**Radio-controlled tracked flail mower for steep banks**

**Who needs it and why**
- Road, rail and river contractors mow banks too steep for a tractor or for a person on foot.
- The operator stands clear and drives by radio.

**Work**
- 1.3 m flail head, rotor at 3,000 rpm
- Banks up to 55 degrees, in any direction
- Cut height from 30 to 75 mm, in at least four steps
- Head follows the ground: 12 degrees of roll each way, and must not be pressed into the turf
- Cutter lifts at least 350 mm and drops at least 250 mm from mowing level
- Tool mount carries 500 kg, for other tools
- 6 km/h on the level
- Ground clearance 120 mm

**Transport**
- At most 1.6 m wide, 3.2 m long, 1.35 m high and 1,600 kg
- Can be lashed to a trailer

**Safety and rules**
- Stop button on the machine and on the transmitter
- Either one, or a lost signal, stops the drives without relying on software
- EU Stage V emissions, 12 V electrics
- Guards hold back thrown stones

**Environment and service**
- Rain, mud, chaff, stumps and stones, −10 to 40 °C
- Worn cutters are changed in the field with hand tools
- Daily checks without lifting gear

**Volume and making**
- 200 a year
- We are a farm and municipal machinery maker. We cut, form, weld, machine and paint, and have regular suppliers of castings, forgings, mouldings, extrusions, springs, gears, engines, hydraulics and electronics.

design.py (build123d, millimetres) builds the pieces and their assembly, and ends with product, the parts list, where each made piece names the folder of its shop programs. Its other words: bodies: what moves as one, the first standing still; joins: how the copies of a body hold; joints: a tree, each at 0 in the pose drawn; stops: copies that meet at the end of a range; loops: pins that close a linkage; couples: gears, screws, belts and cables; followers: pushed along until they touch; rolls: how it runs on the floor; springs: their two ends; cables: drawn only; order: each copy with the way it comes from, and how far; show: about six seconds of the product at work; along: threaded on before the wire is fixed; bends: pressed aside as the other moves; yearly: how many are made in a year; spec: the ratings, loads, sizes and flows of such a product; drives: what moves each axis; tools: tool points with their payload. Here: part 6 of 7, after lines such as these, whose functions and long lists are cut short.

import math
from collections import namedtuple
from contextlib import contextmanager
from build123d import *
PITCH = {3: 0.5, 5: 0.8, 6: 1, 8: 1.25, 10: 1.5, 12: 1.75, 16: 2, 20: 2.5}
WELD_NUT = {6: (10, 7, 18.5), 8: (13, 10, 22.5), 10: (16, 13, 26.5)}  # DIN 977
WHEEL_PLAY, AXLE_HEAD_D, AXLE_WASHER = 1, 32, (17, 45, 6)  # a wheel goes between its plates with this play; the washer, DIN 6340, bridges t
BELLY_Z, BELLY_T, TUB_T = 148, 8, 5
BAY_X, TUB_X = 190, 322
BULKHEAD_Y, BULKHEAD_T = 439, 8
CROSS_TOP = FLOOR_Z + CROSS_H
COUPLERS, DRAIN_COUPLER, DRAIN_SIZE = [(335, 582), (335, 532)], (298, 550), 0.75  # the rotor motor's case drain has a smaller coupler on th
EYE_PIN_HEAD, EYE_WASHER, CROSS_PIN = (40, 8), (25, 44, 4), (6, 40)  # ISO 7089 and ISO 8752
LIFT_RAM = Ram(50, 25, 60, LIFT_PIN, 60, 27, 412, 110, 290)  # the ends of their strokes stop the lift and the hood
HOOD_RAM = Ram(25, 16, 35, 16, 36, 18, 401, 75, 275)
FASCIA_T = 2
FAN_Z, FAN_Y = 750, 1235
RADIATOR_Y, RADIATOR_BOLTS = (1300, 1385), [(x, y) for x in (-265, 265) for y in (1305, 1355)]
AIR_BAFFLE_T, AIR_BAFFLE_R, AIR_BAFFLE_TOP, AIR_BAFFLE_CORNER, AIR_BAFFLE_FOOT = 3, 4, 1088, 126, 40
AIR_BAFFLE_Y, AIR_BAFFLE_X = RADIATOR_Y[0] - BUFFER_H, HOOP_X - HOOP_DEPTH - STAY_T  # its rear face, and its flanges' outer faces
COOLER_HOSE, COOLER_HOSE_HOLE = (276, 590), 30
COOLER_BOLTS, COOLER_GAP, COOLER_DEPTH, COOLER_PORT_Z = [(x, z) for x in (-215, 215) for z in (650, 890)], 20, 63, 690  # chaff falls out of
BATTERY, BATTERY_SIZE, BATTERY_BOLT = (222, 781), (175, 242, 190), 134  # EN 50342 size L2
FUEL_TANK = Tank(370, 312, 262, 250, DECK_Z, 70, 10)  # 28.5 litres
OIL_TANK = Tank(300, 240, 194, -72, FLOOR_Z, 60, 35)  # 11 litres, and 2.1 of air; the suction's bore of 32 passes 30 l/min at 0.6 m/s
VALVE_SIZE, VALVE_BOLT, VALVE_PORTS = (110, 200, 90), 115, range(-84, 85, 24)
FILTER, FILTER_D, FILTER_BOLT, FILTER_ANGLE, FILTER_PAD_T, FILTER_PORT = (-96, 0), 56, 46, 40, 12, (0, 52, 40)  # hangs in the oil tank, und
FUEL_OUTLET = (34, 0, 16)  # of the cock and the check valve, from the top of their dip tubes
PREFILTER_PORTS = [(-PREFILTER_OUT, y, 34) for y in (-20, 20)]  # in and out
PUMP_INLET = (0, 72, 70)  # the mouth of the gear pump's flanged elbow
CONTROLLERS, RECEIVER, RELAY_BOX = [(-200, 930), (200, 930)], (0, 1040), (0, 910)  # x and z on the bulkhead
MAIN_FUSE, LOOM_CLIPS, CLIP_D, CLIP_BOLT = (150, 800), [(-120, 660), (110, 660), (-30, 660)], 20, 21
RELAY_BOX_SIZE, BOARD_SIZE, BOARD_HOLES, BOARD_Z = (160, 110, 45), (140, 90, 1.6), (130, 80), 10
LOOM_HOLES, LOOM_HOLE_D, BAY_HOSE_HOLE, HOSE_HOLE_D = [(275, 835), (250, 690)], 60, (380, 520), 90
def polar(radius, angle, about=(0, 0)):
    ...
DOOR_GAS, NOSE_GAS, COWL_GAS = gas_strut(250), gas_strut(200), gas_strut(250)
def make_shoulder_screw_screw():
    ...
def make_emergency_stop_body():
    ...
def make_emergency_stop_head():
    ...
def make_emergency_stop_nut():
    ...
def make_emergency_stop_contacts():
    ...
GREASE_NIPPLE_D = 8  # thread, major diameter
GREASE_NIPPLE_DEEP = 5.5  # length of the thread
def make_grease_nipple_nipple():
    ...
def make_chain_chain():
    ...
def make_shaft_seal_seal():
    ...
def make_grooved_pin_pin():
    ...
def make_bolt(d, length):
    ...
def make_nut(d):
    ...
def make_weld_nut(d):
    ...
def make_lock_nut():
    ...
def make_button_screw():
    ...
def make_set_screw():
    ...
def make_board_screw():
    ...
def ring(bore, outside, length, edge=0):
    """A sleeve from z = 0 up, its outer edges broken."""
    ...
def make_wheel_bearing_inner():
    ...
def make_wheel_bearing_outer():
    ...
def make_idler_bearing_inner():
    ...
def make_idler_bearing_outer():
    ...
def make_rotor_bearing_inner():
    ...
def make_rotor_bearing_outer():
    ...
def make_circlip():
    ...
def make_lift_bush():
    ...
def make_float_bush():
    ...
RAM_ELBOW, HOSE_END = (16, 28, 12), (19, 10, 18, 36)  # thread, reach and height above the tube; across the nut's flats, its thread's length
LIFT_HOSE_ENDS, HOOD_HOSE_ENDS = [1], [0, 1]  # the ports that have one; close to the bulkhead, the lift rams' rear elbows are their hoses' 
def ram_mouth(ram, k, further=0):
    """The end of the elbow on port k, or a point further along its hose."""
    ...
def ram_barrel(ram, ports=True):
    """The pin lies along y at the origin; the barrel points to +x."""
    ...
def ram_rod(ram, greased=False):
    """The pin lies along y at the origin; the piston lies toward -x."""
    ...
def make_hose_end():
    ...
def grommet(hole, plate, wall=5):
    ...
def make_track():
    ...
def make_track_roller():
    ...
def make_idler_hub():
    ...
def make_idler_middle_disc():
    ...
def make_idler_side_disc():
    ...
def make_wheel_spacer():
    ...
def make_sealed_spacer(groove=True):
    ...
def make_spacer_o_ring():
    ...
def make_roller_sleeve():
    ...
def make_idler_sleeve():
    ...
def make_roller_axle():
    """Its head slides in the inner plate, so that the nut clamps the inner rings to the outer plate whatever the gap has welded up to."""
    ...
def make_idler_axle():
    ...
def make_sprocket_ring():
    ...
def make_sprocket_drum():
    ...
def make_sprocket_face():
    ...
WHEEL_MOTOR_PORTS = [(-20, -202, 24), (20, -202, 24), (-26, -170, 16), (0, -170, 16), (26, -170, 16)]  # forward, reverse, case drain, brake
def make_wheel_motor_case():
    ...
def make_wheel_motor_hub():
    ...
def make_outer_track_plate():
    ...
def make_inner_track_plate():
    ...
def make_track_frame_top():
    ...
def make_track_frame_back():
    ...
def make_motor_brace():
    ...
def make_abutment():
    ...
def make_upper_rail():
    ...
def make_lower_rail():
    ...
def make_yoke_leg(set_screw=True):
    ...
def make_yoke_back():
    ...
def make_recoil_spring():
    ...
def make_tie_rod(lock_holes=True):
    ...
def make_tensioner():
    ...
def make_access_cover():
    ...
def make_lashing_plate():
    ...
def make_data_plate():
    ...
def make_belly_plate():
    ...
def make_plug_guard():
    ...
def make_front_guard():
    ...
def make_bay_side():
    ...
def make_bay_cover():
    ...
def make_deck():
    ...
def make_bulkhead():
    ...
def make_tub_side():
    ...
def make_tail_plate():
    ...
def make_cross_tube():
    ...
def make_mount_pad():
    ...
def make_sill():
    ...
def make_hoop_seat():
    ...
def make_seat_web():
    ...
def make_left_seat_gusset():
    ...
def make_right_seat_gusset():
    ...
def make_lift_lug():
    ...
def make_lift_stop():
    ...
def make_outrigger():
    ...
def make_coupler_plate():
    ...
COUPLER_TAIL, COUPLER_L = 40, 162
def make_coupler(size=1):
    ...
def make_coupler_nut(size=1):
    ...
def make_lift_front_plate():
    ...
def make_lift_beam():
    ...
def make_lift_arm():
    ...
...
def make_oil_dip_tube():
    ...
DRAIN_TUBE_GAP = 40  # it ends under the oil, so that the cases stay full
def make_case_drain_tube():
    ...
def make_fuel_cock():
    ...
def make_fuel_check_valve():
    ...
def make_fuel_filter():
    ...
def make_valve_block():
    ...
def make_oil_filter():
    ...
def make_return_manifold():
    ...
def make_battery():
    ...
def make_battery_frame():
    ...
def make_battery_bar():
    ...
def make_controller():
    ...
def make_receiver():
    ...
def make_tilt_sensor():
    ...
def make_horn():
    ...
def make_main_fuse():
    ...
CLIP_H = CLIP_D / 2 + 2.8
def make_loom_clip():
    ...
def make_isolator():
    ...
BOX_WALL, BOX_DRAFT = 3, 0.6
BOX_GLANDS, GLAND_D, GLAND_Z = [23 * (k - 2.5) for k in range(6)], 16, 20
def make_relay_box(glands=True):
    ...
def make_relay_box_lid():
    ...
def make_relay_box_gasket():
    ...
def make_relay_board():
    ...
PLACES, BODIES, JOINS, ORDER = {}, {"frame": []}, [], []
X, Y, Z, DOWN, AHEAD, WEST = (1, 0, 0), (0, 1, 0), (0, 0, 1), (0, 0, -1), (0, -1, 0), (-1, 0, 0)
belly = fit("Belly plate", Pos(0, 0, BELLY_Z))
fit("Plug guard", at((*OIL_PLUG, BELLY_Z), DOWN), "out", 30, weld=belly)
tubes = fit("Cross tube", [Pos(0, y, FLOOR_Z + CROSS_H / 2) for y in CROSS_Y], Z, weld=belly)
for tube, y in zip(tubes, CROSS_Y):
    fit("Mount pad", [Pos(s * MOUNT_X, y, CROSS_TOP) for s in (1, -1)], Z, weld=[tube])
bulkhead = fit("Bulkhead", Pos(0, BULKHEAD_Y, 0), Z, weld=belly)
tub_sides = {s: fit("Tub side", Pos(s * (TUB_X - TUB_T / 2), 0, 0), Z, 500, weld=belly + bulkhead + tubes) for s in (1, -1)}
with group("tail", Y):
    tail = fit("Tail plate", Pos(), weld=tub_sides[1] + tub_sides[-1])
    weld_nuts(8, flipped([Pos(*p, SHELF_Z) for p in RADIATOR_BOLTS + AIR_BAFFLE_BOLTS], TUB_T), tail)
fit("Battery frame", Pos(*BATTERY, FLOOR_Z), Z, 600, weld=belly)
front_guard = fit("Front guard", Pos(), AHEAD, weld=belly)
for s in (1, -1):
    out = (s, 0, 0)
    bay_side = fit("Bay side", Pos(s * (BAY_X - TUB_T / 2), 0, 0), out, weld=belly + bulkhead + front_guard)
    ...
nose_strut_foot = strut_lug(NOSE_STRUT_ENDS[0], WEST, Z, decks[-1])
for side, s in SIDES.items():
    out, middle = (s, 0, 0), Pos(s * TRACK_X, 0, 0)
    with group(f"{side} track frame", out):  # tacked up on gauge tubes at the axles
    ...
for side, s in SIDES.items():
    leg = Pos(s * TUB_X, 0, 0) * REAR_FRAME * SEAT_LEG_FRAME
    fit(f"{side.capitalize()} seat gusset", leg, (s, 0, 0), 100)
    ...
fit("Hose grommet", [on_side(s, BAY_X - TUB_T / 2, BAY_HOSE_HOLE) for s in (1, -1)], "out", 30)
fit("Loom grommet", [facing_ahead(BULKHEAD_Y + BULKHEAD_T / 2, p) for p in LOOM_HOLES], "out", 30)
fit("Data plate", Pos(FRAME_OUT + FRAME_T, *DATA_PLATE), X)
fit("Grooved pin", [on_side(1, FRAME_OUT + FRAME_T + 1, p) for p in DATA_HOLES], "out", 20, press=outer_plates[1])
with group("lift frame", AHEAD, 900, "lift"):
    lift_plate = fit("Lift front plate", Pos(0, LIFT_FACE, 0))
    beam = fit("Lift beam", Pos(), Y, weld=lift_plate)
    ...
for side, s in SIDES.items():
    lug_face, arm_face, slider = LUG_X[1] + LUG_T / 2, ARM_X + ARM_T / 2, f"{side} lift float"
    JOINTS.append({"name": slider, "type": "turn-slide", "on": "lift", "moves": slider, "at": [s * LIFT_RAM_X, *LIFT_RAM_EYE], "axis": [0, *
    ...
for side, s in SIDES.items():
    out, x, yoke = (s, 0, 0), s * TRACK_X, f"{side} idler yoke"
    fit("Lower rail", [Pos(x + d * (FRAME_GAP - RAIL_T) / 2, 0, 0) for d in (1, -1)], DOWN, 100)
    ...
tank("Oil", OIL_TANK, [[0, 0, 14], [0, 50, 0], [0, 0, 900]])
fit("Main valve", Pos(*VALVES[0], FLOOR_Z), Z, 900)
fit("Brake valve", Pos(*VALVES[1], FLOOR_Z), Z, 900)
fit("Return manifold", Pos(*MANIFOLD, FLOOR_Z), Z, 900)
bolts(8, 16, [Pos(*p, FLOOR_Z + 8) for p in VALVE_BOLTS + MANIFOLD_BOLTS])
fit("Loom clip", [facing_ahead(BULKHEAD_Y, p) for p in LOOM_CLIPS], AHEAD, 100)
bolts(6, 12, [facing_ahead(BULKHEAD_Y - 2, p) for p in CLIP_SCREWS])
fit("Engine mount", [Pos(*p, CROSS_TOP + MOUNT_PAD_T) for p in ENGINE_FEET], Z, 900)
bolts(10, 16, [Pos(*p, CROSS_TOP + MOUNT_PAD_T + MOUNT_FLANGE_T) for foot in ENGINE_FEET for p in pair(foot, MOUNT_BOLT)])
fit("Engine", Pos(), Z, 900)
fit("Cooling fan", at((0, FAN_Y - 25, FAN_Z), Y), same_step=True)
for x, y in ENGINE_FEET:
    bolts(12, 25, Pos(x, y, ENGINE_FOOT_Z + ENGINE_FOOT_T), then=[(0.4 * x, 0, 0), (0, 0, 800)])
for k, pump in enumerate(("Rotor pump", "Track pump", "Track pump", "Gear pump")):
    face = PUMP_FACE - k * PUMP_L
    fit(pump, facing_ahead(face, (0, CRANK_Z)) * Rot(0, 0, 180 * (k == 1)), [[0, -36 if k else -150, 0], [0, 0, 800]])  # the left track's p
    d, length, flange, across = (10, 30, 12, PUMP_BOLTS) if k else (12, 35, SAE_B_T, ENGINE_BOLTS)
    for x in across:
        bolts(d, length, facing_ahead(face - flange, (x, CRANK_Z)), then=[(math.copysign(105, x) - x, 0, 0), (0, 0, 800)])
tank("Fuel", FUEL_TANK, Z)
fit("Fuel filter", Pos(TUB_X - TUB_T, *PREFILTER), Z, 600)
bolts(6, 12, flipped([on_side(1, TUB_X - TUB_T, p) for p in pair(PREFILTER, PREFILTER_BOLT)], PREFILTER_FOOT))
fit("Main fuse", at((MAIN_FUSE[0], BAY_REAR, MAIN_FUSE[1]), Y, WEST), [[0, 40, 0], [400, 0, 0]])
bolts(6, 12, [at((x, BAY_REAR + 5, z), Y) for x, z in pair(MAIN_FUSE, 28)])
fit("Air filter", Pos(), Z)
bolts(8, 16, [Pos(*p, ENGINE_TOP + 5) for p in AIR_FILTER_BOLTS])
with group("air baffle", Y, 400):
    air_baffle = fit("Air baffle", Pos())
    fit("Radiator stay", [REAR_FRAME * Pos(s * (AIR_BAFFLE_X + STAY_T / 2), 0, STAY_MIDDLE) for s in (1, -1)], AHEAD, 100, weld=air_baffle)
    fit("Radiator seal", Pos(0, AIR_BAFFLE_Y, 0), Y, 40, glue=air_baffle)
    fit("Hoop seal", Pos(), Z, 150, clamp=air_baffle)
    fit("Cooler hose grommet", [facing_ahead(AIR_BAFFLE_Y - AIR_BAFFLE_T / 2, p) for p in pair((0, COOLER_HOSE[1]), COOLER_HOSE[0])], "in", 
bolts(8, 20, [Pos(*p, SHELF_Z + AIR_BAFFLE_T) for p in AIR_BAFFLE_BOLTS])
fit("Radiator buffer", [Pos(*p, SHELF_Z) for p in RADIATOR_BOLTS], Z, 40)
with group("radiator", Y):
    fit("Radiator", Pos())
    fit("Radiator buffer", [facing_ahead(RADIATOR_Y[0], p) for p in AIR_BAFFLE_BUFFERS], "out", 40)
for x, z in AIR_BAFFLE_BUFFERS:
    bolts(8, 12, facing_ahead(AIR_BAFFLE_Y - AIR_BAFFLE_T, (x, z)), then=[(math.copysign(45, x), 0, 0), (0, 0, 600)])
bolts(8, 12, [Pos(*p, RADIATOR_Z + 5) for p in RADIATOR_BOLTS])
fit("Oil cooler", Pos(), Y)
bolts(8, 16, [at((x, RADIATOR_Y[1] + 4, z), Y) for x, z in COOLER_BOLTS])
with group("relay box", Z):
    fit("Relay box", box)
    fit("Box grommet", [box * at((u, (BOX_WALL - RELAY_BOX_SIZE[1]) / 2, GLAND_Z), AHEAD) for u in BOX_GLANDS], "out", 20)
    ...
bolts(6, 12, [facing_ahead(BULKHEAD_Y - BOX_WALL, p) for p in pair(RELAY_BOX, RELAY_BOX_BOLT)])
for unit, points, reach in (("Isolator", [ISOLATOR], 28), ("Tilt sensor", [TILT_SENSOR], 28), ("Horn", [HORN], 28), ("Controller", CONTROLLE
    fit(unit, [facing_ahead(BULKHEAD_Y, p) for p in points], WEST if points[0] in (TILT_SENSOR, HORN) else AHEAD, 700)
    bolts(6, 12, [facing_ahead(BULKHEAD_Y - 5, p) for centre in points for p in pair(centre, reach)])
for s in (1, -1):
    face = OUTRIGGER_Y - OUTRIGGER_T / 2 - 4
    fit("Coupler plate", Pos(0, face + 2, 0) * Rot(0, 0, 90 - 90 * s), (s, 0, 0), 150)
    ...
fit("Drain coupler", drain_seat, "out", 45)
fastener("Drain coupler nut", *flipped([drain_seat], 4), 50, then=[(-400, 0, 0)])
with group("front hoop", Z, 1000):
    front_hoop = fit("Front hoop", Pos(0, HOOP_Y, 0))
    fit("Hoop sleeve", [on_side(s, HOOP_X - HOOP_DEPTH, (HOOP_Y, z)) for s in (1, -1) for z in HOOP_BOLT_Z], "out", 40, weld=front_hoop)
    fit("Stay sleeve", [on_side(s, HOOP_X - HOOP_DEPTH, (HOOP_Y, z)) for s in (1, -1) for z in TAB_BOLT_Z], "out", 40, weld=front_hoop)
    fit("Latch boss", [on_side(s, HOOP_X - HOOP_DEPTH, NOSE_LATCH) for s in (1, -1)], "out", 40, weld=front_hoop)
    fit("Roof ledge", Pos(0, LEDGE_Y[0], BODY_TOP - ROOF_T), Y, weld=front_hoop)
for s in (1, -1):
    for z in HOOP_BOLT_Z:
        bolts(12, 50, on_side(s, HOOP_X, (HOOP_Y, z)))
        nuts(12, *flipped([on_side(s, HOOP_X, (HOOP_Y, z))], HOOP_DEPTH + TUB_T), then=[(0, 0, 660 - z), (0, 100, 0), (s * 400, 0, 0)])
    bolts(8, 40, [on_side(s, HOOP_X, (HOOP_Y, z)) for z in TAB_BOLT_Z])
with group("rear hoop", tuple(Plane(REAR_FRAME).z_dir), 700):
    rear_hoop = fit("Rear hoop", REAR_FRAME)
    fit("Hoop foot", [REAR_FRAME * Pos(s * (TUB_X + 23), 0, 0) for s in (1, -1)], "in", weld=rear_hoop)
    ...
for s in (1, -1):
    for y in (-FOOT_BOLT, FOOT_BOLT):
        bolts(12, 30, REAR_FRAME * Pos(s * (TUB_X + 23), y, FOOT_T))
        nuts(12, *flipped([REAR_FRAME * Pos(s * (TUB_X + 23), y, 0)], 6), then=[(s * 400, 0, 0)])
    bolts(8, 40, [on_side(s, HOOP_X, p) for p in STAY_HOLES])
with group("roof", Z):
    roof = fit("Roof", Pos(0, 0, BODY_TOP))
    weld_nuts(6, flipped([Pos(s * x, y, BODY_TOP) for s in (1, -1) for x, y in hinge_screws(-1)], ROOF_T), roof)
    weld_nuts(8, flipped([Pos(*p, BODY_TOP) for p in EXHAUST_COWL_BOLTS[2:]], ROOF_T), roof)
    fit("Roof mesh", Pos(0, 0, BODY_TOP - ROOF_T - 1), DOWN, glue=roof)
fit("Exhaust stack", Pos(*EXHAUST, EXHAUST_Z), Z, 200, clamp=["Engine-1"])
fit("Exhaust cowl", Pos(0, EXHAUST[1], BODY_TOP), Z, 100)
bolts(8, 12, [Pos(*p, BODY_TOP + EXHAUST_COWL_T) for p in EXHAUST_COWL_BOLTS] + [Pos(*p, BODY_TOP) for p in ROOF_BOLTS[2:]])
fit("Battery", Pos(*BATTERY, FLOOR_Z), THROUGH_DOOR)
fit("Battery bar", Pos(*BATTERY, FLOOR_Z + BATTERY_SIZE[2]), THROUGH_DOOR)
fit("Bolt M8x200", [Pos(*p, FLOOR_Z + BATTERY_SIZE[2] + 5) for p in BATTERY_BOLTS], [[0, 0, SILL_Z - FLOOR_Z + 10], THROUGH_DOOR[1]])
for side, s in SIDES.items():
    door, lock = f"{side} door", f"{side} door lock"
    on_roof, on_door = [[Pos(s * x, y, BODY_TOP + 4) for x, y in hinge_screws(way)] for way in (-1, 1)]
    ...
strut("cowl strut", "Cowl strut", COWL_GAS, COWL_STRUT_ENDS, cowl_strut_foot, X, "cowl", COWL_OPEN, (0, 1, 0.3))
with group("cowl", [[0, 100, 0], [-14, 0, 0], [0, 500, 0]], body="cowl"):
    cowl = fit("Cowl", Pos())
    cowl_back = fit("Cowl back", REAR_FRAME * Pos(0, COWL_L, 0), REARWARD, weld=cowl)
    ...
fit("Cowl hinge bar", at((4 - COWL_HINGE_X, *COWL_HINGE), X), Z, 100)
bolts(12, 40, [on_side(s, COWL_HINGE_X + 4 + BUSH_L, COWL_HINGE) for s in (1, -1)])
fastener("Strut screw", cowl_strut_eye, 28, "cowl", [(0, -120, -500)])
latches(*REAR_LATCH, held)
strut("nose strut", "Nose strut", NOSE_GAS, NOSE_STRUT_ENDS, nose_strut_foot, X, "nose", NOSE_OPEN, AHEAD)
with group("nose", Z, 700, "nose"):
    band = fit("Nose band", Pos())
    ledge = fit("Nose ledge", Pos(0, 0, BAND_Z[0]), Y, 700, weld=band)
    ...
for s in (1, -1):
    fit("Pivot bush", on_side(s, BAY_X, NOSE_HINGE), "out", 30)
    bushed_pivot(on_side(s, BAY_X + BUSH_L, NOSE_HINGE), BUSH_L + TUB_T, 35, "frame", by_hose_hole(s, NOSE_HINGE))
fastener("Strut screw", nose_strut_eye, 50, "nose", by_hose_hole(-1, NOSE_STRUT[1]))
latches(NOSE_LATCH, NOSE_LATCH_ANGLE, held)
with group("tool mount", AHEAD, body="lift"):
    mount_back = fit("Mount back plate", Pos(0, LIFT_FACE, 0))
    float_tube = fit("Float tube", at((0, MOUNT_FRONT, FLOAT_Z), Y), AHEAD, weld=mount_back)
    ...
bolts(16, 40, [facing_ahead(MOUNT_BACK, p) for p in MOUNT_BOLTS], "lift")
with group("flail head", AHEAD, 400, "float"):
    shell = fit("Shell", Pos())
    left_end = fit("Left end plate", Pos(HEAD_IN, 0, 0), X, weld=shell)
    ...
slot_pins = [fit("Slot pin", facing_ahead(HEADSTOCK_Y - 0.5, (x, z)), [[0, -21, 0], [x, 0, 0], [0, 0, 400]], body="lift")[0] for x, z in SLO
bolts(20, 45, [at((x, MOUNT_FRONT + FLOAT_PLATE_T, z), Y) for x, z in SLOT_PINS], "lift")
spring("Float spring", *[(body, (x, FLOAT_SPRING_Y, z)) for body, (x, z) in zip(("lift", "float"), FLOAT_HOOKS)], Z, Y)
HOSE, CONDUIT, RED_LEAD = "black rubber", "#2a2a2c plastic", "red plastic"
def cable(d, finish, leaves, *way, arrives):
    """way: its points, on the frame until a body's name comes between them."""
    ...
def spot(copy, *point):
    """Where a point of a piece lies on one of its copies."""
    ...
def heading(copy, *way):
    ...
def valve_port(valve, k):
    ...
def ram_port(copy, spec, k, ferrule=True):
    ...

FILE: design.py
def dip_top(tank, k):
    return spot(f"{tank} dip tube-{k}", 0, 0, {"Oil": OIL_TANK, "Fuel": FUEL_TANK}[tank].high - DIP_GAP + DIP_PROUD)


def case_drain(k):
    return spot(f"Case drain tube-{k}", 0, 0, OIL_TANK.high - DRAIN_TUBE_GAP + DIP_PROUD)


def under_engine(x, lift=0):
    return [(x, y, CROSS_TOP + 13 + lift) for y in (500, 600, 990, 1050)]


def hairpin(port, x):
    """The points of a hose that rises at x and bends over, down into port."""
    middle, r = (port.X + x) / 2, (x - port.X) / 2
    return [(middle + u, port.Y, port.Z + abs(v)) for u, v in (polar(r, angle) for angle in (0, 45, 90, 135, 180))]


def in_hose_hole(s, y, z):
    return s * BAY_X, BAY_HOSE_HOLE[0] + y, BAY_HOSE_HOLE[1] + z


def in_clip(clip, k):
    """The four points of lead k in a loom clip, from the top down."""
    x, z = LOOM_CLIPS[clip]
    return [(*polar(6, 60 * k, (x, BULKHEAD_Y - CLIP_H)), z + d) for d in (16, 6, -6, -16)]


COUPLER_ENDS = [[spot(f"Quick coupler-{k}", 0, 0, z) for k in range(1, 5)] for z in (-COUPLER_TAIL, COUPLER_L)]  # behind and ahead; upper then lower, left then right

# The track loops pass beside the sump. Case drain, brake and second speed each run under it as one hose, which forks to the two motors.
for number, s in ((1, 1), (2, -1)):
    pump, motor, side = f"Track pump-{number}", f"Wheel motor case-{number}", "left" if s > 0 else "right"
    ports = sorted((spot(motor, 78, y, z) for y, z, _ in WHEEL_MOTOR_PORTS[:2]), key=lambda p: p.Y)
    for k, port in enumerate(ports):
        start = spot(pump, -52, s * (25 - 50 * k), 65)
        down = [(124, start.Y + 6, start.Z - 62), (126, 392, 278 + 22 * k)] if s > 0 else [(-122, start.Y + 45, start.Z - 30), (-124, 355, 312 + 14 * k)]
        cable(18, HOSE, (s, 0, 0), start, *down, *under_engine(s * 122, 7 + 20 * k), (s * 118, port.Y - 62, 272 + 14 * k), (s * 112, port.Y - 10, 328), *hairpin(port, s * 112), arrives=DOWN)
    for k, (y, z, _) in enumerate(WHEEL_MOTOR_PORTS[2:]):
        port, x = spot(motor, 78, s * y, z), 20 + 14 * k
        cable(10, HOSE, Z, valve_port("Brake", 4 + k), (78, 290 + 22 * k, 325), (x + 8, 410, 275), *under_engine(x), (s * 40 + x, port.Y - 50, 258), (s * 140, port.Y, 300), *hairpin(port, s * 160), arrives=DOWN)
    for k in (0, 1):
        ram_copy, start = f"Lift ram barrel-{number}", valve_port("Main", 1 + 2 * (s > 0) + k)
        across = [(0, start.Y, 322), (95, start.Y, 322)] if s > 0 else [(-98, start.Y + 5, 332)]
        rise = [(s * 152, 290, 420), (s * 146, 345, 490), in_hose_hole(s, -22, -2), (s * 236, 325, 490), f"{side} lift ram", (s * 252, 272, 446)] if k else [(s * 150, 330, 400), (s * 140, 385, 470), in_hose_hole(s, 22, -14), (s * 250, 408, 470), f"{side} lift ram"]
        cable(11, HOSE, Z, start, *across, *rise, ram_port(ram_copy, LIFT_RAM, k, ferrule=k in LIFT_HOSE_ENDS), arrives=heading(ram_copy, 1, 0, 0))
cable(8, HOSE, Z, valve_port("Brake", 7), (75, 365, 312), (12, 430, 262), *under_engine(6), (2, 1150, 275), (0, 1188, 380), (0, 1188, FAN_Z - 15), arrives=Z)  # sets the fan's pitch

# The rotor loop: from its pump to the right couplers, then in a sleeve to the head. The motor's case drain runs with it.
SLEEVE = [(-395, -75, 590), (-445, -170, 630), "lift", (-465, -300, 710), "float", (-417, -430, 745), (-390, -477, 668), (-426, -436, 510), (-475, -480, 440)]
for k, way in enumerate(([(-140, 424, 490), (-182, 406, 520), (-316, 400, 552)], [(-111, 443, 435), (-176, 402, 500), (-305, 392, 528)])):
    cable(20, HOSE, WEST, spot("Rotor pump-1", -52, 25 - 50 * k, 65), *way, COUPLER_ENDS[0][2 + k], arrives=AHEAD)
    cable(20, HOSE, AHEAD, COUPLER_ENDS[1][2 + k], (-350, 30, 586 - 44 * k), Vector(SLEEVE[0]) + (0, 0, 11 - 22 * k), arrives=Vector(SLEEVE[1]) - SLEEVE[0])
    elbow = f"Hose elbow-{k + 1}"
    cable(20, HOSE, (-0.2, -1, 0.1 - 0.3 * k), "float", Vector(SLEEVE[-1]) + (0, 0, 11 - 22 * k), spot(elbow, 85, 0, 25), arrives=heading(elbow, -1, 0, 0))
cable(50, "#17171a fabric", Vector(SLEEVE[1]) - SLEEVE[0], *SLEEVE, arrives=(-0.3, -1, -0.4))
cable(16, HOSE, Z, case_drain(3), (-134, 50, 450), (-146, 150, 476), (-146, 290, 520), in_hose_hole(-1, -18, 20), (-262, 382, 546), spot("Drain coupler-1", 0, 0, -COUPLER_TAIL * DRAIN_SIZE), arrives=AHEAD)
cable(16, HOSE, AHEAD, spot("Drain coupler-1", 0, 0, COUPLER_L * DRAIN_SIZE), (-306, 110, 554), (-332, 26, 562), Vector(SLEEVE[0]) + (14, -7, 0), arrives=Vector(SLEEVE[1]) - SLEEVE[0])

cable(16, HOSE, (-0.3, -1, -0.4), "float", Vector(SLEEVE[-1]) + (-16, 4, 0), (-523, -543, 395), spot("Rotor motor case-1", *MOTOR_DRAIN), arrives=heading("Rotor motor case-1", 1, 0, 0))
# The hood's service: from the main valve to the left couplers, then in a sleeve across the front guard.
HOOD_SLEEVE = [(335, 28, 500), (322, -37, 448), (277, -158, 492), (205, -255, 545), "lift", (110, -305, 532), "hood ram", (10, -410, 492)]
for k in (0, 1):
    start = valve_port("Main", 5 + k)
    cable(12, HOSE, Z, start, (0, start.Y, 322), (100, start.Y, 325), (140, 345 + 16 * k, 410), (140, 385, 492 - 10 * k), in_hose_hole(1, 14, 22 - 20 * k), (290, 388, 556 - 34 * k), COUPLER_ENDS[0][k], arrives=AHEAD)
    cable(12, HOSE, AHEAD, COUPLER_ENDS[1][k], *[(335, 45, 560)] * (1 - k), Vector(HOOD_SLEEVE[0]) + (0, 14 * k - 7, 0), arrives=(0, -0.4, -1))
    beside = [spot("Hood ram barrel-1", 70, 22, 36)] * k
    cable(12, HOSE, (-0.3, -1, -0.2), "hood ram", Vector(HOOD_SLEEVE[-1]) + (14 * k - 7, 0, 0), *beside, ram_port("Hood ram barrel-1", HOOD_RAM, k), arrives=heading("Hood ram barrel-1", 1, 0, 0))
cable(32, "#17171a fabric", (0, -0.4, -1), *HOOD_SLEEVE, arrives=(-0.3, -1, -0.2))

# Tank, gear pump, main valve, return manifold. There the spill of the charge relief joins in, and both, 20 l/min, go through cooler and filter to the tank.
suction, inlet = dip_top("Oil", 1), spot("Gear pump-1", *PUMP_INLET)
cable(42, HOSE, Z, suction, *[(0, *polar(inlet.Y - suction.Y, angle, (inlet.Y, suction.Z))) for angle in (150, 120)], inlet, arrives=Y)
cable(12, HOSE, DOWN, spot("Gear pump-1", 0, -64, 42), valve_port("Main", 0), arrives=DOWN)
cable(12, HOSE, Z, valve_port("Main", 7), (-36, 296, 316), (-14, 250, 272), (-10, 200, 214), spot("Return manifold-1", -8, 28, 45), arrives=AHEAD)
filter_port = spot("Oil filter-1", *FILTER_PORT)
for s, first, leaves, front in ((1, spot("Return manifold-1", 0, 0, 130), Z, [(4, 172, 348), (8, 260, 322), (18, 360, 292), (56, 445, 262)]), (-1, filter_port, Y, [(-96, 90, 380), (-82, 220, 350), (-68, 340, 340), (-68, 410, 296), (-70, 456, 262)])):
    cable(20, HOSE, leaves, first, *front, *under_engine(s * 70), (s * 83, 1112, 278), (s * 140, 1135, 400), (s * 230, 1160, 540), (s * 270, 1235, 585),
          (s * COOLER_HOSE[0], AIR_BAFFLE_Y - 2, COOLER_HOSE[1]), (s * 279, 1310, 594), (s * 299, 1373, 635), (s * 276, 1414, 673), (s * 222, RADIATOR_Y[1] + COOLER_GAP + 24, COOLER_PORT_Z), arrives=(-s, 0, 0))

# The gear pump's charge section feeds the brake valve at 20 bar, and through it the three closed loops.
cable(11, HOSE, X, spot("Gear pump-1", 40, 0, 42), (105, 120, 395), valve_port("Brake", 0), arrives=DOWN)
for k, (pump, x) in enumerate((("Track pump-2", 48), ("Track pump-1", -48), ("Rotor pump-1", 48))):
    start, end = valve_port("Brake", 1 + k), spot(pump, x, 0, 96)
    cable(11, HOSE, Z, start, *[(145, 330, 385)] * (k == 2), end + (58, 0, -38), end, arrives=WEST)
cable(14, HOSE, AHEAD, spot("Brake valve-1", 0, -VALVE_SIZE[1] / 2, 40), (69, 111, 196), spot("Return manifold-1", 28, -16, 40), arrives=WEST)
# No case drain meets the return. The pumps' case oil runs along the stack and leaves at its top; the track motors' joins the brakes' in the brake valve's drain gallery.
cable(20, HOSE, (0.6, -0.45, 0.66), spot("Track pump-1", 0, -70, 65), (85, 260, 558), (120, 150, 540), (125, 20, 500), (125, -30, 440), case_drain(1), arrives=DOWN)
cable(16, HOSE, AHEAD, spot("Brake valve-1", 30, -VALVE_SIZE[1] / 2, 60), (119, 102, 237), (125, 84, 280), (124, 116, 397), (107, 81, 440), (92, 26, 433), case_drain(2), arrives=DOWN)

# Coolant. Fuel: cock, water separator, injection pump, and back through the check valve, so that a split hose can't empty the tank; its lines keep above the battery's way out.
cable(34, HOSE, AHEAD, (RADIATOR_STUBS[0][0], RADIATOR_Y[0] - STUB_REACH, RADIATOR_STUBS[0][1]), (132, 1144, 935), (80, 1097, 790), arrives=DOWN)
cable(34, HOSE, AHEAD, (RADIATOR_STUBS[1][0], RADIATOR_Y[0] - STUB_REACH, RADIATOR_STUBS[1][1]), (-105, 1115, RADIATOR_STUBS[1][1]), arrives=(0.7, -0.6, 0))
filter_in, filter_out = [spot("Fuel filter-1", *port) for port in PREFILTER_PORTS]
for k, (valve, way) in enumerate((("Fuel cock-1", [(272, 960, 740), filter_in]), ("Fuel check valve-1", [(215, 965, 770), (170, 990, 660)]))):
    cable(14, HOSE, X, spot(valve, *FUEL_OUTLET), (170, 280 + 35 * k, 888), (255, 350 + 10 * k, 862 + 14 * k), (268 + 12 * k, BULKHEAD_Y, 835 + 11 * k), (275, 860, 826 + 16 * k), *way, arrives=DOWN)
cable(14, HOSE, Z, filter_out, (270, 1030, 684), (236, 1036, 712), (191, 1043, 702), (170, 1045, 660), arrives=DOWN)

# The battery's leads. The relay board takes both its poles from the main fuse's holder.
POLES = [spot("Battery-1", 58, v * (BATTERY_SIZE[1] / 2 - 28), BATTERY_SIZE[2] - 3) for v in (-1, 1)]
STUDS = [spot("Isolator-1", u, 0, -35) for u in (8, -8)]
GLANDS = [[(x, BULKHEAD_Y - GLAND_Z, RELAY_BOX[1] - RELAY_BOX_SIZE[1] / 2 - d) for x, d in ((u, -14), (u, 4), (u, 16))] for u in BOX_GLANDS]  # from a terminal out through its grommet


def plug(copy, high, u=0):
    """The mouth of a sealed module's plug."""
    return spot(copy, u, -high / 2 - 18, 14)


cable(13, RED_LEAD, Z, POLES[0], (295, 670, 470), (285, 600, 720), (276, 536, 765), STUDS[0], arrives=AHEAD)
cable(13, RED_LEAD, Y, STUDS[1], (170, 540, 735), (-100, 548, 700), (-175, 650, 645), (-165, 720, 555), arrives=DOWN)
cable(13, HOSE, Z, POLES[1], (225, 850, 402), (128, 800, 405), arrives=WEST)
cable(6, RED_LEAD, Y, STUDS[1] + (0, 0, -8), (205, 500, 730), plug("Main fuse-1", 60, -10), arrives=Z)
cable(6, HOSE, Z, POLES[1], (300, 820, 440), (300, 620, 560), (215, 490, 660), plug("Main fuse-1", 60, 10), arrives=Z)
cable(8, CONDUIT, DOWN, plug("Main fuse-1", 60), (201, 494, 698), (256, 449, 684), (188, 415, 715), (70, 428, 785), *GLANDS[5][::-1], arrives=Z)
cable(8, CONDUIT, DOWN, *GLANDS[0], (-64, 419, 812), (-112, 421, 790), plug("Controller-1", 100, 28), arrives=Z)
cable(8, CONDUIT, DOWN, *GLANDS[4], (42, 417, 812), (105, 418, 780), plug("Controller-2", 100, -28), arrives=Z)
cable(8, CONDUIT, DOWN, *GLANDS[2], (-30, 414, 805), (-85, 413, 818), (-98, 412, 880), (-94, 412, 955), (-50, 414, 978), (-14, 420, 978), plug("Receiver-1", 56), arrives=Z)
cable(8, CONDUIT, DOWN, *GLANDS[3], (24, 415, 803), (110, 413, 770), (215, 414, 822), (262, 443, 846), (238, 600, 836), (222, 880, 830), (182, 915, 722), (128, 915, 660), arrives=WEST)
cable(6, CONDUIT, DOWN, plug("Receiver-1", 56, 10), (27, 421, 971), (87, 416, 976), (110, 414, 940), (112, 414, 850), (150, 422, 825), plug("Controller-2", 100, -16), arrives=Z)
for unit, low in (("Tilt sensor-1", 630), ("Horn-1", 718)):
    cable(5, CONDUIT, DOWN, plug(unit, 38), (-245, 410, low + 6), (-275, 403, low + 45), (-262, 418, 822), plug("Controller-1", 100, -28), arrives=Z)
cable(9, CONDUIT, DOWN, plug("Controller-2", 100, 28), (250, 426, 825), (287, 461, 820), (250, 600, 822), (235, 880, 818), (190, 935, 720), (128, 935, 670), arrives=WEST)

# The first controller works the pumps, each track pump by two solenoids; the second works the valves.
for k, (pump, height, x) in enumerate((("Rotor pump-1", 72, -62), ("Track pump-1", 62, 62), ("Track pump-2", 62, -62), ("Track pump-1", 62, -62), ("Track pump-2", 62, 62))):
    end = spot(pump, x, height + 16, 65)
    along = [(-105, 388, 548), (-105, end.Y + 45, end.Z + 30)] if k else [(-112, 440, 550)]
    round_block = [(-40, end.Y + 50, end.Z), (60, end.Y + 52, end.Z), (92, end.Y + 26, end.Z)] * (end.X > 0)
    cable(6, CONDUIT, DOWN, plug("Controller-1", 100, 16 - 6 * k), *in_clip(0, k), (-114, 424, 595), *along, *round_block, end, arrives=WEST if round_block else X)
for n, (valve, x) in enumerate((("Main", -150), ("Brake", 125))):
    for k, v in enumerate((-60, 0, 60)):
        end = spot(f"{valve} valve-1", -40, v, VALVE_SIZE[2] + 40)
        turn = [(108, 420, 580), (100, 400, 345), (10, 380, 330), (5, end.Y + 25, 295)] if x > 0 else [(80, 415, 572), (-90, 400, 562), (x, 340, 470), (x, end.Y + 20, 325)]
        cable(5, CONDUIT, DOWN, plug("Controller-2", 100, v / 10), *in_clip(1, 3 * n + k), *turn, end, arrives=X)


def to_nose(d, k, start, *way, arrives):
    """A lead that runs under the fuel tank and turns back beside the nose's hinge."""
    x = -20 - 8 * k
    cable(d, CONDUIT, DOWN, *start, *in_clip(2, k), (x, 422, 595), (x, 375, 563), (x, 150, 563), (x - 50, -30, 565), "nose", (x - 50, -40, 635), (x - 40, 55, 690), (x - 20, 68, 770), *way, arrives=arrives)


for sender, way in (("Level sender-1", [*in_clip(2, 5), (-62, 422, 595), (-64, 375, 563), (-64, 170, 563), (-44, 20, 500)]), ("Level sender-2", [(-178, 416, 822), (-136, 413, 826), (-118, 404, 866), (-85, 372, 900), (-45, 330, 915)])):
    cable(5, CONDUIT, DOWN, plug("Controller-1", 100, -22), *[(-165, 416, 775), (-62, 418, 730)] * (len(way) > 3), *way, spot(sender, 0, 0, 30), arrives=DOWN)
to_nose(8, 0, GLANDS[1], (-45, 100, 900), spot("Emergency stop button contacts-1", 5, -90, -50), spot("Emergency stop button contacts-1", 5, -19, -39), arrives=heading("Emergency stop button contacts-1", 0, 1, 0))
to_nose(4, 1, [plug("Receiver-1", 56, -10), (-35, 422, 976), (-85, 418, 974), (-110, 414, 940), (-108, 416, 850)], (-52, 112, 890), (-12, 215, 948), spot("Aerial-1", 0, 0, -16), arrives=heading("Aerial-1", 0, 0, 1))
to_nose(6, 2, [plug("Controller-2", 100, 14), (150, 418, 780), (-16, 432, 752)], (30, 66, 810), (190, 80, 790), (225, 220, 768), spot("Display-1", 0, 0, -22), arrives=X)
for k, s in ((3, 1), (4, -1)):
    inside, end = [light_lead(s, depth) for depth in (-70, FASCIA_T)]
    to_nose(4, k, [plug("Controller-1", 100, -8 * (k - 2)), (-160, 418, 780), (-60, 420, 735)], (s * 60 - 70, 72, 822), inside, end, arrives=Vector(end) - inside)


def copies(name, piece):
    return [place * piece for place in PLACES[name]]


if __name__ == "__main__":
    assembly = Compound(children=[
        *copies("Belly plate", make_belly_plate()),  # Belly plate
        *copies("Plug guard", make_plug_guard()),  # Plug guard
        *copies("Cross tube", make_cross_tube()),  # Cross tube
        *copies("Mount pad", make_mount_pad()),  # Mount pad
        *copies("Bulkhead", make_bulkhead()),  # Bulkhead
        *copies("Tub side", make_tub_side()),  # Tub side
        *copies("Tail plate", make_tail_plate()),  # Tail plate
        *copies("Weld nut M8", make_weld_nut(8)),  # Weld nut M8
        *copies("Battery frame", make_battery_frame()),  # Battery frame
        *copies("Front guard", make_front_guard()),  # Front guard
        *copies("Bay side", make_bay_side()),  # Bay side
        *copies("Lift lug", make_lift_lug()),  # Lift lug
        *copies("Spring post", make_spring_post()),  # Spring post
        *copies("Motor brace", make_motor_brace()),  # Motor brace
        *copies("Deck", make_deck()),  # Deck
        *copies("Outrigger", make_outrigger()),  # Outrigger
        *copies("Lift stop", make_lift_stop()),  # Lift stop
        *copies("Sill", make_sill()),  # Sill
        *copies("Hoop seat", make_hoop_seat()),  # Hoop seat
        *copies("Seat web", make_seat_web()),  # Seat web
        *copies("Hoop tab", make_hoop_tab()),  # Hoop tab
        *copies("Strut lug", make_strut_lug()),  # Strut lug
        *copies("Inner track plate", make_inner_track_plate()),  # Inner track plate
        *copies("Upper rail", make_upper_rail()),  # Upper rail
        *copies("Abutment", make_abutment()),  # Abutment
        *copies("Track frame top", make_track_frame_top()),  # Track frame top
        *copies("Track frame back", make_track_frame_back()),  # Track frame back
        *copies("Outer track plate", make_outer_track_plate()),  # Outer track plate
        *copies("Lashing plate", make_lashing_plate()),  # Lashing plate
        *copies("Left seat gusset", make_left_seat_gusset()),  # Left seat gusset
        *copies("Right seat gusset", make_right_seat_gusset()),  # Right seat gusset
        *copies("Bay cover", make_bay_cover()),  # Bay cover
        *copies("Hose grommet", grommet(HOSE_HOLE_D, TUB_T)),  # Hose grommet
        *copies("Loom grommet", grommet(LOOM_HOLE_D, BULKHEAD_T)),  # Loom grommet
        *copies("Data plate", make_data_plate()),  # Data plate
        *copies("Grooved pin", make_grooved_pin_pin()),  # Grooved pin
        *copies("Lift front plate", make_lift_front_plate()),  # Lift front plate
        *copies("Lift beam", make_lift_beam()),  # Lift beam
        *copies("Lift cheek", make_lift_cheek()),  # Lift cheek
        *copies("Lift arm", make_lift_arm()),  # Lift arm
        *copies("Lift boss", make_lift_boss()),  # Lift boss
        *copies("Lift bush", make_lift_bush()),  # Lift bush
        *copies("Lift pin", make_lift_pin()),  # Lift pin
        *copies("Pin flag", make_pin_flag()),  # Pin flag
        *copies("Bolt M8x16", make_bolt(8, 16)),  # Bolt M8x16
        *copies("Lift ram barrel", ram_barrel(LIFT_RAM)),  # Lift ram barrel
        *copies("Lift ram rod", ram_rod(LIFT_RAM, greased=True)),  # Lift ram rod
        *copies("Hose end", make_hose_end()),  # Hose end
        *copies("Ram spacer", make_ram_spacer()),  # Ram spacer
        *copies("Ram eye pin", make_ram_eye_pin()),  # Ram eye pin
        *copies("Eye pin washer", ring(*EYE_WASHER)),  # Eye pin washer
        *copies("Cross pin", make_cross_pin()),  # Cross pin
        *copies("Chain spacer", make_chain_spacer()),  # Chain spacer
        *copies("Chain", make_chain_chain()),  # Chain
        *copies("Bolt M10x50", make_bolt(10, 50)),  # Bolt M10x50
        *copies("Lift spring", make_lift_spring()),  # Lift spring
        *copies("Lower rail", make_lower_rail()),  # Lower rail
        *copies("Bolt M10x20", make_bolt(10, 20)),  # Bolt M10x20
        *copies("Yoke back", make_yoke_back()),  # Yoke back
        *copies("Yoke leg", make_yoke_leg()),  # Yoke leg
        *copies("Recoil spring", make_recoil_spring()),  # Recoil spring
        *copies("Tie rod", make_tie_rod()),  # Tie rod
        *copies("Tensioner", make_tensioner()),  # Tensioner
        *copies("Bolt M6x45", make_bolt(6, 45)),  # Bolt M6x45
        *copies("Idler hub", make_idler_hub()),  # Idler hub
        *copies("Idler middle disc", make_idler_middle_disc()),  # Idler middle disc
        *copies("Idler side disc", make_idler_side_disc()),  # Idler side disc
        *copies("Idler bearing outer", make_idler_bearing_outer()),  # Idler bearing outer
        *copies("Idler bearing inner", make_idler_bearing_inner()),  # Idler bearing inner
        *copies("Wheel bearing outer", make_wheel_bearing_outer()),  # Wheel bearing outer
        *copies("Wheel bearing inner", make_wheel_bearing_inner()),  # Wheel bearing inner
        *copies("Idler sleeve", make_idler_sleeve()),  # Idler sleeve
        *copies("Wheel seal", make_shaft_seal_seal()),  # Wheel seal
        *copies("Spacer O-ring", make_spacer_o_ring()),  # Spacer O-ring
        *copies("Wheel spacer", make_wheel_spacer()),  # Wheel spacer
        *copies("Sealed spacer", make_sealed_spacer()),  # Sealed spacer
        *copies("Idler axle", make_idler_axle()),  # Idler axle
        *copies("Set screw M5x16", make_set_screw()),  # Set screw M5x16
        *copies("Nut M16", make_nut(16)),  # Nut M16
        *copies("Track roller", make_track_roller()),  # Track roller
        *copies("Roller sleeve", make_roller_sleeve()),  # Roller sleeve
        *copies("Roller axle", make_roller_axle()),  # Roller axle
        *copies("Axle washer", ring(*AXLE_WASHER)),  # Axle washer
        *copies("Access cover", make_access_cover()),  # Access cover
        *copies("Bolt M8x12", make_bolt(8, 12)),  # Bolt M8x12
        *copies("Wheel motor case", make_wheel_motor_case()),  # Wheel motor case
        *copies("Wheel motor hub", make_wheel_motor_hub()),  # Wheel motor hub
        *copies("Bolt M12x25", make_bolt(12, 25)),  # Bolt M12x25
        *copies("Sprocket ring", make_sprocket_ring()),  # Sprocket ring
        *copies("Sprocket drum", make_sprocket_drum()),  # Sprocket drum
        *copies("Sprocket face", make_sprocket_face()),  # Sprocket face
        *copies("Nut M12", make_nut(12)),  # Nut M12
        *copies("Track", make_track()),  # Track
        *copies("Oil tank body", make_oil_tank_body()),  # Oil tank body
        *copies("Oil baffle", make_oil_baffle()),  # Oil baffle
        *copies("Tank boss", make_tank_boss()),  # Tank boss
        *copies("Oil tank lid", make_oil_tank_lid()),  # Oil tank lid
        *copies("Filler neck", make_filler_neck()),  # Filler neck
        *copies("Oil dip tube", make_oil_dip_tube()),  # Oil dip tube
        *copies("Case drain tube", make_case_drain_tube()),  # Case drain tube
        *copies("Filter pad", make_filter_pad()),  # Filter pad
        *copies("Level sender", make_level_sender()),  # Level sender
        *copies("Fuel cock", make_fuel_cock()),  # Fuel cock
        *copies("Fuel check valve", make_fuel_check_valve()),  # Fuel check valve
        *copies("Fuel filter", make_fuel_filter()),  # Fuel filter
        *copies("Drain plug", make_drain_plug()),  # Drain plug
        *copies("Filler cap", make_filler_cap()),  # Filler cap
        *copies("Main valve", make_valve_block()),  # Main valve
        *copies("Brake valve", make_valve_block()),  # Brake valve
        *copies("Oil filter", make_oil_filter()),  # Oil filter
        *copies("Return manifold", make_return_manifold()),  # Return manifold
        *copies("Loom clip", make_loom_clip()),  # Loom clip
        *copies("Bolt M6x12", make_bolt(6, 12)),  # Bolt M6x12
        *copies("Engine mount", make_engine_mount()),  # Engine mount
        *copies("Engine", make_engine()),  # Engine
        *copies("Cooling fan", make_fan()),  # Cooling fan
        *copies("Rotor pump", make_rotor_pump()),  # Rotor pump
        *copies("Bolt M10x30", make_bolt(10, 30)),  # Bolt M10x30
        *copies("Track pump", make_track_pump()),  # Track pump
        *copies("Gear pump", make_gear_pump()),  # Gear pump
        *copies("Fuel tank body", make_fuel_tank_body()),  # Fuel tank body
        *copies("Fuel baffle", make_fuel_baffle()),  # Fuel baffle
        *copies("Fuel tank lid", make_fuel_tank_lid()),  # Fuel tank lid
        *copies("Fuel dip tube", make_fuel_dip_tube()),  # Fuel dip tube
        *copies("Main fuse", make_main_fuse()),  # Main fuse
        *copies("Air filter", make_air_filter()),  # Air filter
        *copies("Radiator buffer", make_radiator_buffer()),  # Radiator buffer
        *copies("Radiator seal", make_radiator_seal()),  # Radiator seal
        *copies("Hoop seal", make_hoop_seal()),  # Hoop seal
        *copies("Cooler hose grommet", grommet(COOLER_HOSE_HOLE, AIR_BAFFLE_T)),  # Cooler hose grommet
        *copies("Radiator", make_radiator()),  # Radiator
        *copies("Bolt M8x20", make_bolt(8, 20)),  # Bolt M8x20
        *copies("Oil cooler", make_oil_cooler()),  # Oil cooler
        *copies("Relay box", make_relay_box()),  # Relay box
        *copies("Box grommet", grommet(GLAND_D, BOX_WALL, 4)),  # Box grommet
        *copies("Relay board", make_relay_board()),  # Relay board
        *copies("Board screw", make_board_screw()),  # Board screw
        *copies("Relay box lid", make_relay_box_lid()),  # Relay box lid
        *copies("Relay box gasket", make_relay_box_gasket()),  # Relay box gasket
        *copies("Isolator", make_isolator()),  # Isolator
        *copies("Tilt sensor", make_tilt_sensor()),  # Tilt sensor
        *copies("Horn", make_horn()),  # Horn
        *copies("Controller", make_controller()),  # Controller
        *copies("Receiver", make_receiver()),  # Receiver
        *copies("Coupler plate", make_coupler_plate()),  # Coupler plate
        *copies("Quick coupler", make_coupler()),  # Quick coupler
        *copies("Coupler nut", make_coupler_nut()),  # Coupler nut
        *copies("Drain coupler", make_coupler(DRAIN_SIZE)),  # Drain coupler

        *copies("Drain coupler nut", make_coupler_nut(DRAIN_SIZE)),  # Drain coupler nut
        *copies("Front hoop", make_front_hoop()),  # Front hoop
        *copies("Hoop sleeve", make_hoop_sleeve()),  # Hoop sleeve
        *copies("Stay sleeve", make_stay_sleeve()),  # Stay sleeve
        *copies("Latch boss", make_latch_boss()),  # Latch boss
        *copies("Roof ledge", make_roof_ledge()),  # Roof ledge
        *copies("Bolt M12x50", make_bolt(12, 50)),  # Bolt M12x50
        *copies("Bolt M8x40", make_bolt(8, 40)),  # Bolt M8x40
        *copies("Rear hoop", make_rear_hoop()),  # Rear hoop
        *copies("Hoop foot", make_hoop_foot()),  # Hoop foot
        *copies("Hoop hinge lug", make_hoop_hinge_lug()),  # Hoop hinge lug
        *copies("Bolt M12x30", make_bolt(12, 30)),  # Bolt M12x30
        *copies("Radiator stay", make_radiator_stay()),  # Radiator stay
        *copies("Air baffle", make_air_baffle()),  # Air baffle
        *copies("Roof", make_roof()),  # Roof
        *copies("Weld nut M6", make_weld_nut(6)),  # Weld nut M6
        *copies("Roof mesh", make_roof_mesh()),  # Roof mesh
        *copies("Exhaust stack", make_exhaust_stack()),  # Exhaust stack
        *copies("Exhaust cowl", make_exhaust_cowl()),  # Exhaust cowl
        *copies("Battery", make_battery()),  # Battery
        *copies("Battery bar", make_battery_bar()),  # Battery bar
        *copies("Bolt M8x200", make_bolt(8, 200)),  # Bolt M8x200
        *copies("Door strut tube", ram_barrel(DOOR_GAS, ports=False)),  # Door strut tube
        *copies("Door strut rod", ram_rod(DOOR_GAS)),  # Door strut rod
        *copies("Strut screw", make_shoulder_screw_screw()),  # Strut screw
        *copies("Left door", make_left_door()),  # Left door
        *copies("Door rail", make_door_rail()),  # Door rail
        *copies("Door mesh", make_door_mesh()),  # Door mesh
        *copies("Door pull", make_door_pull()),  # Door pull
        *copies("Door lock body", make_door_lock_body()),  # Door lock body
        *copies("Door lock plug", make_door_lock_plug()),  # Door lock plug
        *copies("Door lock nut", make_door_lock_nut()),  # Door lock nut
        *copies("Hinge roof leaf", make_hinge_roof_leaf()),  # Hinge roof leaf
        *copies("Hinge door leaf", make_hinge_door_leaf()),  # Hinge door leaf
        *copies("Button screw M6x16", make_button_screw()),  # Button screw M6x16
        *copies("Nut M6", make_nut(6)),  # Nut M6
        *copies("Door lock tongue", make_door_lock_tongue()),  # Door lock tongue
        *copies("Right door", make_right_door()),  # Right door
        *copies("Cowl strut tube", ram_barrel(COWL_GAS, ports=False)),  # Cowl strut tube
        *copies("Cowl strut rod", ram_rod(COWL_GAS)),  # Cowl strut rod
        *copies("Cowl", make_cowl()),  # Cowl
        *copies("Cowl back", make_cowl_back()),  # Cowl back
        *copies("Cowl hinge lug", make_cowl_hinge_lug()),  # Cowl hinge lug
        *copies("Cowl back mesh", make_cowl_back_mesh()),  # Cowl back mesh
        *copies("Cowl side mesh", make_cowl_side_mesh()),  # Cowl side mesh
        *copies("Cowl top mesh", make_cowl_top_mesh()),  # Cowl top mesh
        *copies("Pivot bush", make_pivot_bush()),  # Pivot bush
        *copies("Bump lug", make_bump_lug()),  # Bump lug
        *copies("Bump stop", make_bump_stop()),  # Bump stop
        *copies("Latch keeper", make_latch_keeper()),  # Latch keeper
        *copies("Cowl hinge bar", make_cowl_hinge_bar()),  # Cowl hinge bar
        *copies("Bolt M12x40", make_bolt(12, 40)),  # Bolt M12x40
        *copies("Latch", make_latch()),  # Latch
        *copies("Bolt M6x20", make_bolt(6, 20)),  # Bolt M6x20
        *copies("Nose strut tube", ram_barrel(NOSE_GAS, ports=False)),  # Nose strut tube
        *copies("Nose strut rod", ram_rod(NOSE_GAS)),  # Nose strut rod
        *copies("Nose band", make_nose_band()),  # Nose band
        *copies("Nose ledge", make_nose_ledge()),  # Nose ledge
        *copies("Collar", make_collar()),  # Collar
        *copies("Nose hinge lug", make_nose_hinge_lug()),  # Nose hinge lug
        *copies("Bonnet", make_bonnet()),  # Bonnet
        *copies("Display pocket", make_display_pocket()),  # Display pocket
        *copies("Fascia", make_fascia()),  # Fascia
        *copies("Left light", make_left_light()),  # Left light
        *copies("Right light", make_right_light()),  # Right light
        *copies("Display", make_display()),  # Display
        *copies("Display glass", make_display_glass()),  # Display glass
        *copies("Display nut", panel_nut(32, 42)),  # Display nut
        *copies("Emergency stop button body", make_emergency_stop_body()),  # Emergency stop button body
        *copies("Emergency stop button head", make_emergency_stop_head()),  # Emergency stop button head
        *copies("Emergency stop button nut", make_emergency_stop_nut()),  # Emergency stop button nut
        *copies("Emergency stop button contacts", make_emergency_stop_contacts()),  # Emergency stop button contacts
        *copies("Aerial", make_aerial()),  # Aerial
        *copies("Aerial nut", panel_nut(19, 25)),  # Aerial nut
        *copies("Bolt M12x35", make_bolt(12, 35)),  # Bolt M12x35
        *copies("Lock nut M12", make_lock_nut()),  # Lock nut M12
        *copies("Mount back plate", make_mount_back_plate()),  # Mount back plate
        *copies("Float tube", make_float_tube()),  # Float tube
        *copies("Mount web", make_mount_web()),  # Mount web
        *copies("Mount front plate", make_mount_front_plate()),  # Mount front plate
        *copies("Float post", make_float_post()),  # Float post
        *copies("Float bush", make_float_bush()),  # Float bush
        *copies("Bolt M16x40", make_bolt(16, 40)),  # Bolt M16x40
        *copies("Shell", make_shell()),  # Shell
        *copies("Left end plate", make_left_end_plate()),  # Left end plate
        *copies("Right end plate", make_right_end_plate()),  # Right end plate
        *copies("Slot filler", make_slot_filler()),  # Slot filler
        *copies("End rib", make_end_rib()),  # End rib
        *copies("Bearing guard", make_bearing_guard()),  # Bearing guard
        *copies("Tower arch", make_tower_arch()),  # Tower arch
        *copies("Tower gusset", make_tower_gusset()),  # Tower gusset
        *copies("Belt guard post", make_belt_guard_post()),  # Belt guard post
        *copies("Headstock web", make_headstock_web()),  # Headstock web
        *copies("Headstock plate", make_headstock_plate()),  # Headstock plate
        *copies("Float pin", make_float_pin()),  # Float pin
        *copies("Headstock saddle", make_headstock_saddle()),  # Headstock saddle
        *copies("Headstock wing", make_headstock_wing()),  # Headstock wing
        *copies("Headstock top", make_headstock_top()),  # Headstock top
        *copies("Weld nut M10", make_weld_nut(10)),  # Weld nut M10
        *copies("Float spring lug", make_float_spring_lug()),  # Float spring lug
        *copies("Shell hinge lug", make_shell_hinge_lug()),  # Shell hinge lug
        *copies("Head post", make_head_post()),  # Head post
        *copies("Rotor tube", make_rotor_tube()),  # Rotor tube
        *copies("Rotor end", make_rotor_end()),  # Rotor end
        *copies("Balance weight", make_balance_weight()),  # Balance weight
        *copies("Idle stub", make_idle_stub()),  # Idle stub
        *copies("Drive stub", make_drive_stub()),  # Drive stub
        *copies("Flail lug", make_flail_lug()),  # Flail lug
        *copies("Flail", make_flail()),  # Flail
        *copies("Bolt M12x45", make_bolt(12, 45)),  # Bolt M12x45
        *copies("Rotor bearing outer", make_rotor_bearing_outer()),  # Rotor bearing outer
        *copies("Rotor bearing inner", make_rotor_bearing_inner()),  # Rotor bearing inner
        *copies("Idle housing", make_idle_housing()),  # Idle housing
        *copies("Bolt M10x25", make_bolt(10, 25)),  # Bolt M10x25
        *copies("Grease nipple", make_grease_nipple_nipple()),  # Grease nipple
        *copies("Drive housing", make_drive_housing()),  # Drive housing
        *copies("Circlip", make_circlip()),  # Circlip
        *copies("Pulley spacer", make_pulley_spacer()),  # Pulley spacer
        *copies("Key", make_key()),  # Key
        *copies("Pulley", make_pulley()),  # Pulley
        *copies("Pulley washer", make_pulley_washer()),  # Pulley washer
        *copies("Rotor motor case", make_rotor_motor_case()),  # Rotor motor case
        *copies("Rotor motor shaft", make_rotor_motor_shaft()),  # Rotor motor shaft
        *copies("Bolt M10x35", make_bolt(10, 35)),  # Bolt M10x35
        *copies("Nut M10", make_nut(10)),  # Nut M10
        *copies("Hose elbow", make_hose_elbow()),  # Hose elbow
        *copies("Motor pulley", make_motor_pulley()),  # Motor pulley
        *copies("Belt", make_belt()),  # Belt
        *copies("Belt guard face", make_belt_guard_face()),  # Belt guard face
        *copies("Belt guard rim", make_belt_guard_rim()),  # Belt guard rim
        *copies("Ground roller tube", make_ground_roller_tube()),  # Ground roller tube
        *copies("Ground roller plug", make_ground_roller_plug()),  # Ground roller plug
        *copies("Roller bracket", make_roller_bracket()),  # Roller bracket
        *copies("Ground roller stub", make_ground_roller_stub()),  # Ground roller stub
        *copies("Skid plate", make_skid_plate()),  # Skid plate
        *copies("Skid runner", make_skid_runner()),  # Skid runner
        *copies("Bolt M10x16", make_bolt(10, 16)),  # Bolt M10x16
        *copies("Head data plate", make_head_data_plate()),  # Head data plate
        *copies("Rear flap", make_rear_flap()),  # Rear flap
        *copies("Flap strip", make_flap_strip()),  # Flap strip
        *copies("Bolt M8x25", make_bolt(8, 25)),  # Bolt M8x25
        *copies("Nut M8", make_nut(8)),  # Nut M8
        *copies("Hood", make_hood()),  # Hood
        *copies("Hood cheek", make_hood_cheek()),  # Hood cheek
        *copies("Hood bar", make_hood_bar()),  # Hood bar
        *copies("Hood rib", make_hood_rib()),  # Hood rib
        *copies("Hood hinge lug", make_hood_hinge_lug()),  # Hood hinge lug
        *copies("Hood bracket", make_hood_bracket()),  # Hood bracket
        *copies("Hood ear", make_hood_ear()),  # Hood ear
        *copies("Front flap", make_front_flap()),  # Front flap
        *copies("Ram ear base", make_ram_ear_base()),  # Ram ear base
        *copies("Ram ear", make_ram_ear()),  # Ram ear
        *copies("Hood ram barrel", ram_barrel(HOOD_RAM)),  # Hood ram barrel
        *copies("Hood ram rod", ram_rod(HOOD_RAM, greased=True)),  # Hood ram rod
        *copies("Hood ram sleeve", make_hood_ram_sleeve()),  # Hood ram sleeve
        *copies("Bolt M12x65", make_bolt(12, 65)),  # Bolt M12x65
        *copies("Thrust washer", make_thrust_washer()),  # Thrust washer
        *copies("Slot pin", make_slot_pin()),  # Slot pin
        *copies("Bolt M20x45", make_bolt(20, 45)),  # Bolt M20x45
        *copies("Float spring", make_float_spring()),  # Float spring
    ])

S355, S235, DC01, C45, FREE, WEAR = "structural steel S355", "mild steel S235", "steel DC01", "steel C45", "free-cutting steel 11SMnPb30", "wear steel 450 HB"
YELLOW, BLACK, ZINC = "#f39c00 paint", "#202124 paint", "zinc steel"


def made(folder, material, finish, **more):
    return {"folder": folder, "material": material, "finish": finish, **more}


def bought(name, material, finish, grams, **more):
    return {"bought": name, "material": material, "finish": finish, "grams": grams, **more}


def male(d, start, end, pitch=None):
    return {"male": True, "d": d, "pitch": pitch or PITCH[d], "from": [0, 0, start], "to": [0, 0, end]}


def female(d, start, end, pitch=None):
    return {"male": False, "d": d, "pitch": pitch or PITCH[d], "from": list(start), "to": list(end)}


def elbow_threads(ram, ports):
    return [{**female(RAM_ELBOW[0], ram_mouth(ram, k), ram_mouth(ram, k, -HOSE_END[1]), 1.5), "male": True} for k in ports]


def nipple_thread(ram):
    return [female(GREASE_NIPPLE_D, (0, 0, ram.pin), (0, 0, ram.pin - GREASE_NIPPLE_DEEP), 1)]


def flange_bolt(d, length):
    return bought(f"hex flange bolt M{d} x {length}, class 8.8, zinc plated, with nylon locking patch, DIN 6921", "steel, class 8.8", ZINC, round(0.0062 * d * d * (length + 3 * d)), threads=[male(d, -PITCH[d], -length)])


def flange_nut(d):
    return bought(f"serrated flange nut M{d}, class 8, zinc plated, DIN 6923", "steel, class 8", ZINC, round(0.014 * d**3), threads=[female(d, (0, 0, 0), (0, 0, d))])


def weld_nut(d):
    return bought(f"flange weld nut M{d}, plain steel, DIN 977", "mild steel", "bright steel", round(0.02 * d**3), threads=[female(d, (0, 0, 0), (0, 0, WELD_NUT[d][1]))])


product = {
    "name": "Radio-controlled tracked flail mower",
    "yearly": 200,
    "pieces": {
        "Belly plate": made("belly_plate", S355, BLACK),
        "Plug guard": made("plug_guard", S355, BLACK),
        "Cross tube": made("cross_tube", S355, BLACK),
        "Mount pad": made("mount_pad", S355, BLACK),
        "Bulkhead": made("bulkhead", S355, BLACK),
        "Tub side": made("tub_side", S355, BLACK),
        "Tail plate": made("tail_plate", S355, BLACK),
        "Weld nut M8": weld_nut(8),
        "Battery frame": made("battery_frame", S355, BLACK),
        "Front guard": made("front_guard", S355, BLACK),
        "Bay side": made("bay_side", S355, BLACK),
        "Lift lug": made("lift_lug", S355, BLACK),
        "Spring post": made("spring_post", S355, BLACK),
        "Motor brace": made("motor_brace", S355, BLACK),
        "Deck": made("deck", S355, BLACK),
        "Outrigger": made("outrigger", S355, BLACK),
        "Lift stop": made("lift_stop", S355, BLACK),
        "Sill": made("sill", S355, BLACK),
        "Hoop seat": made("hoop_seat", S355, BLACK),
        "Seat web": made("seat_web", S355, BLACK),
        "Hoop tab": made("hoop_tab", S355, BLACK),
        "Strut lug": made("strut_lug", S355, BLACK),
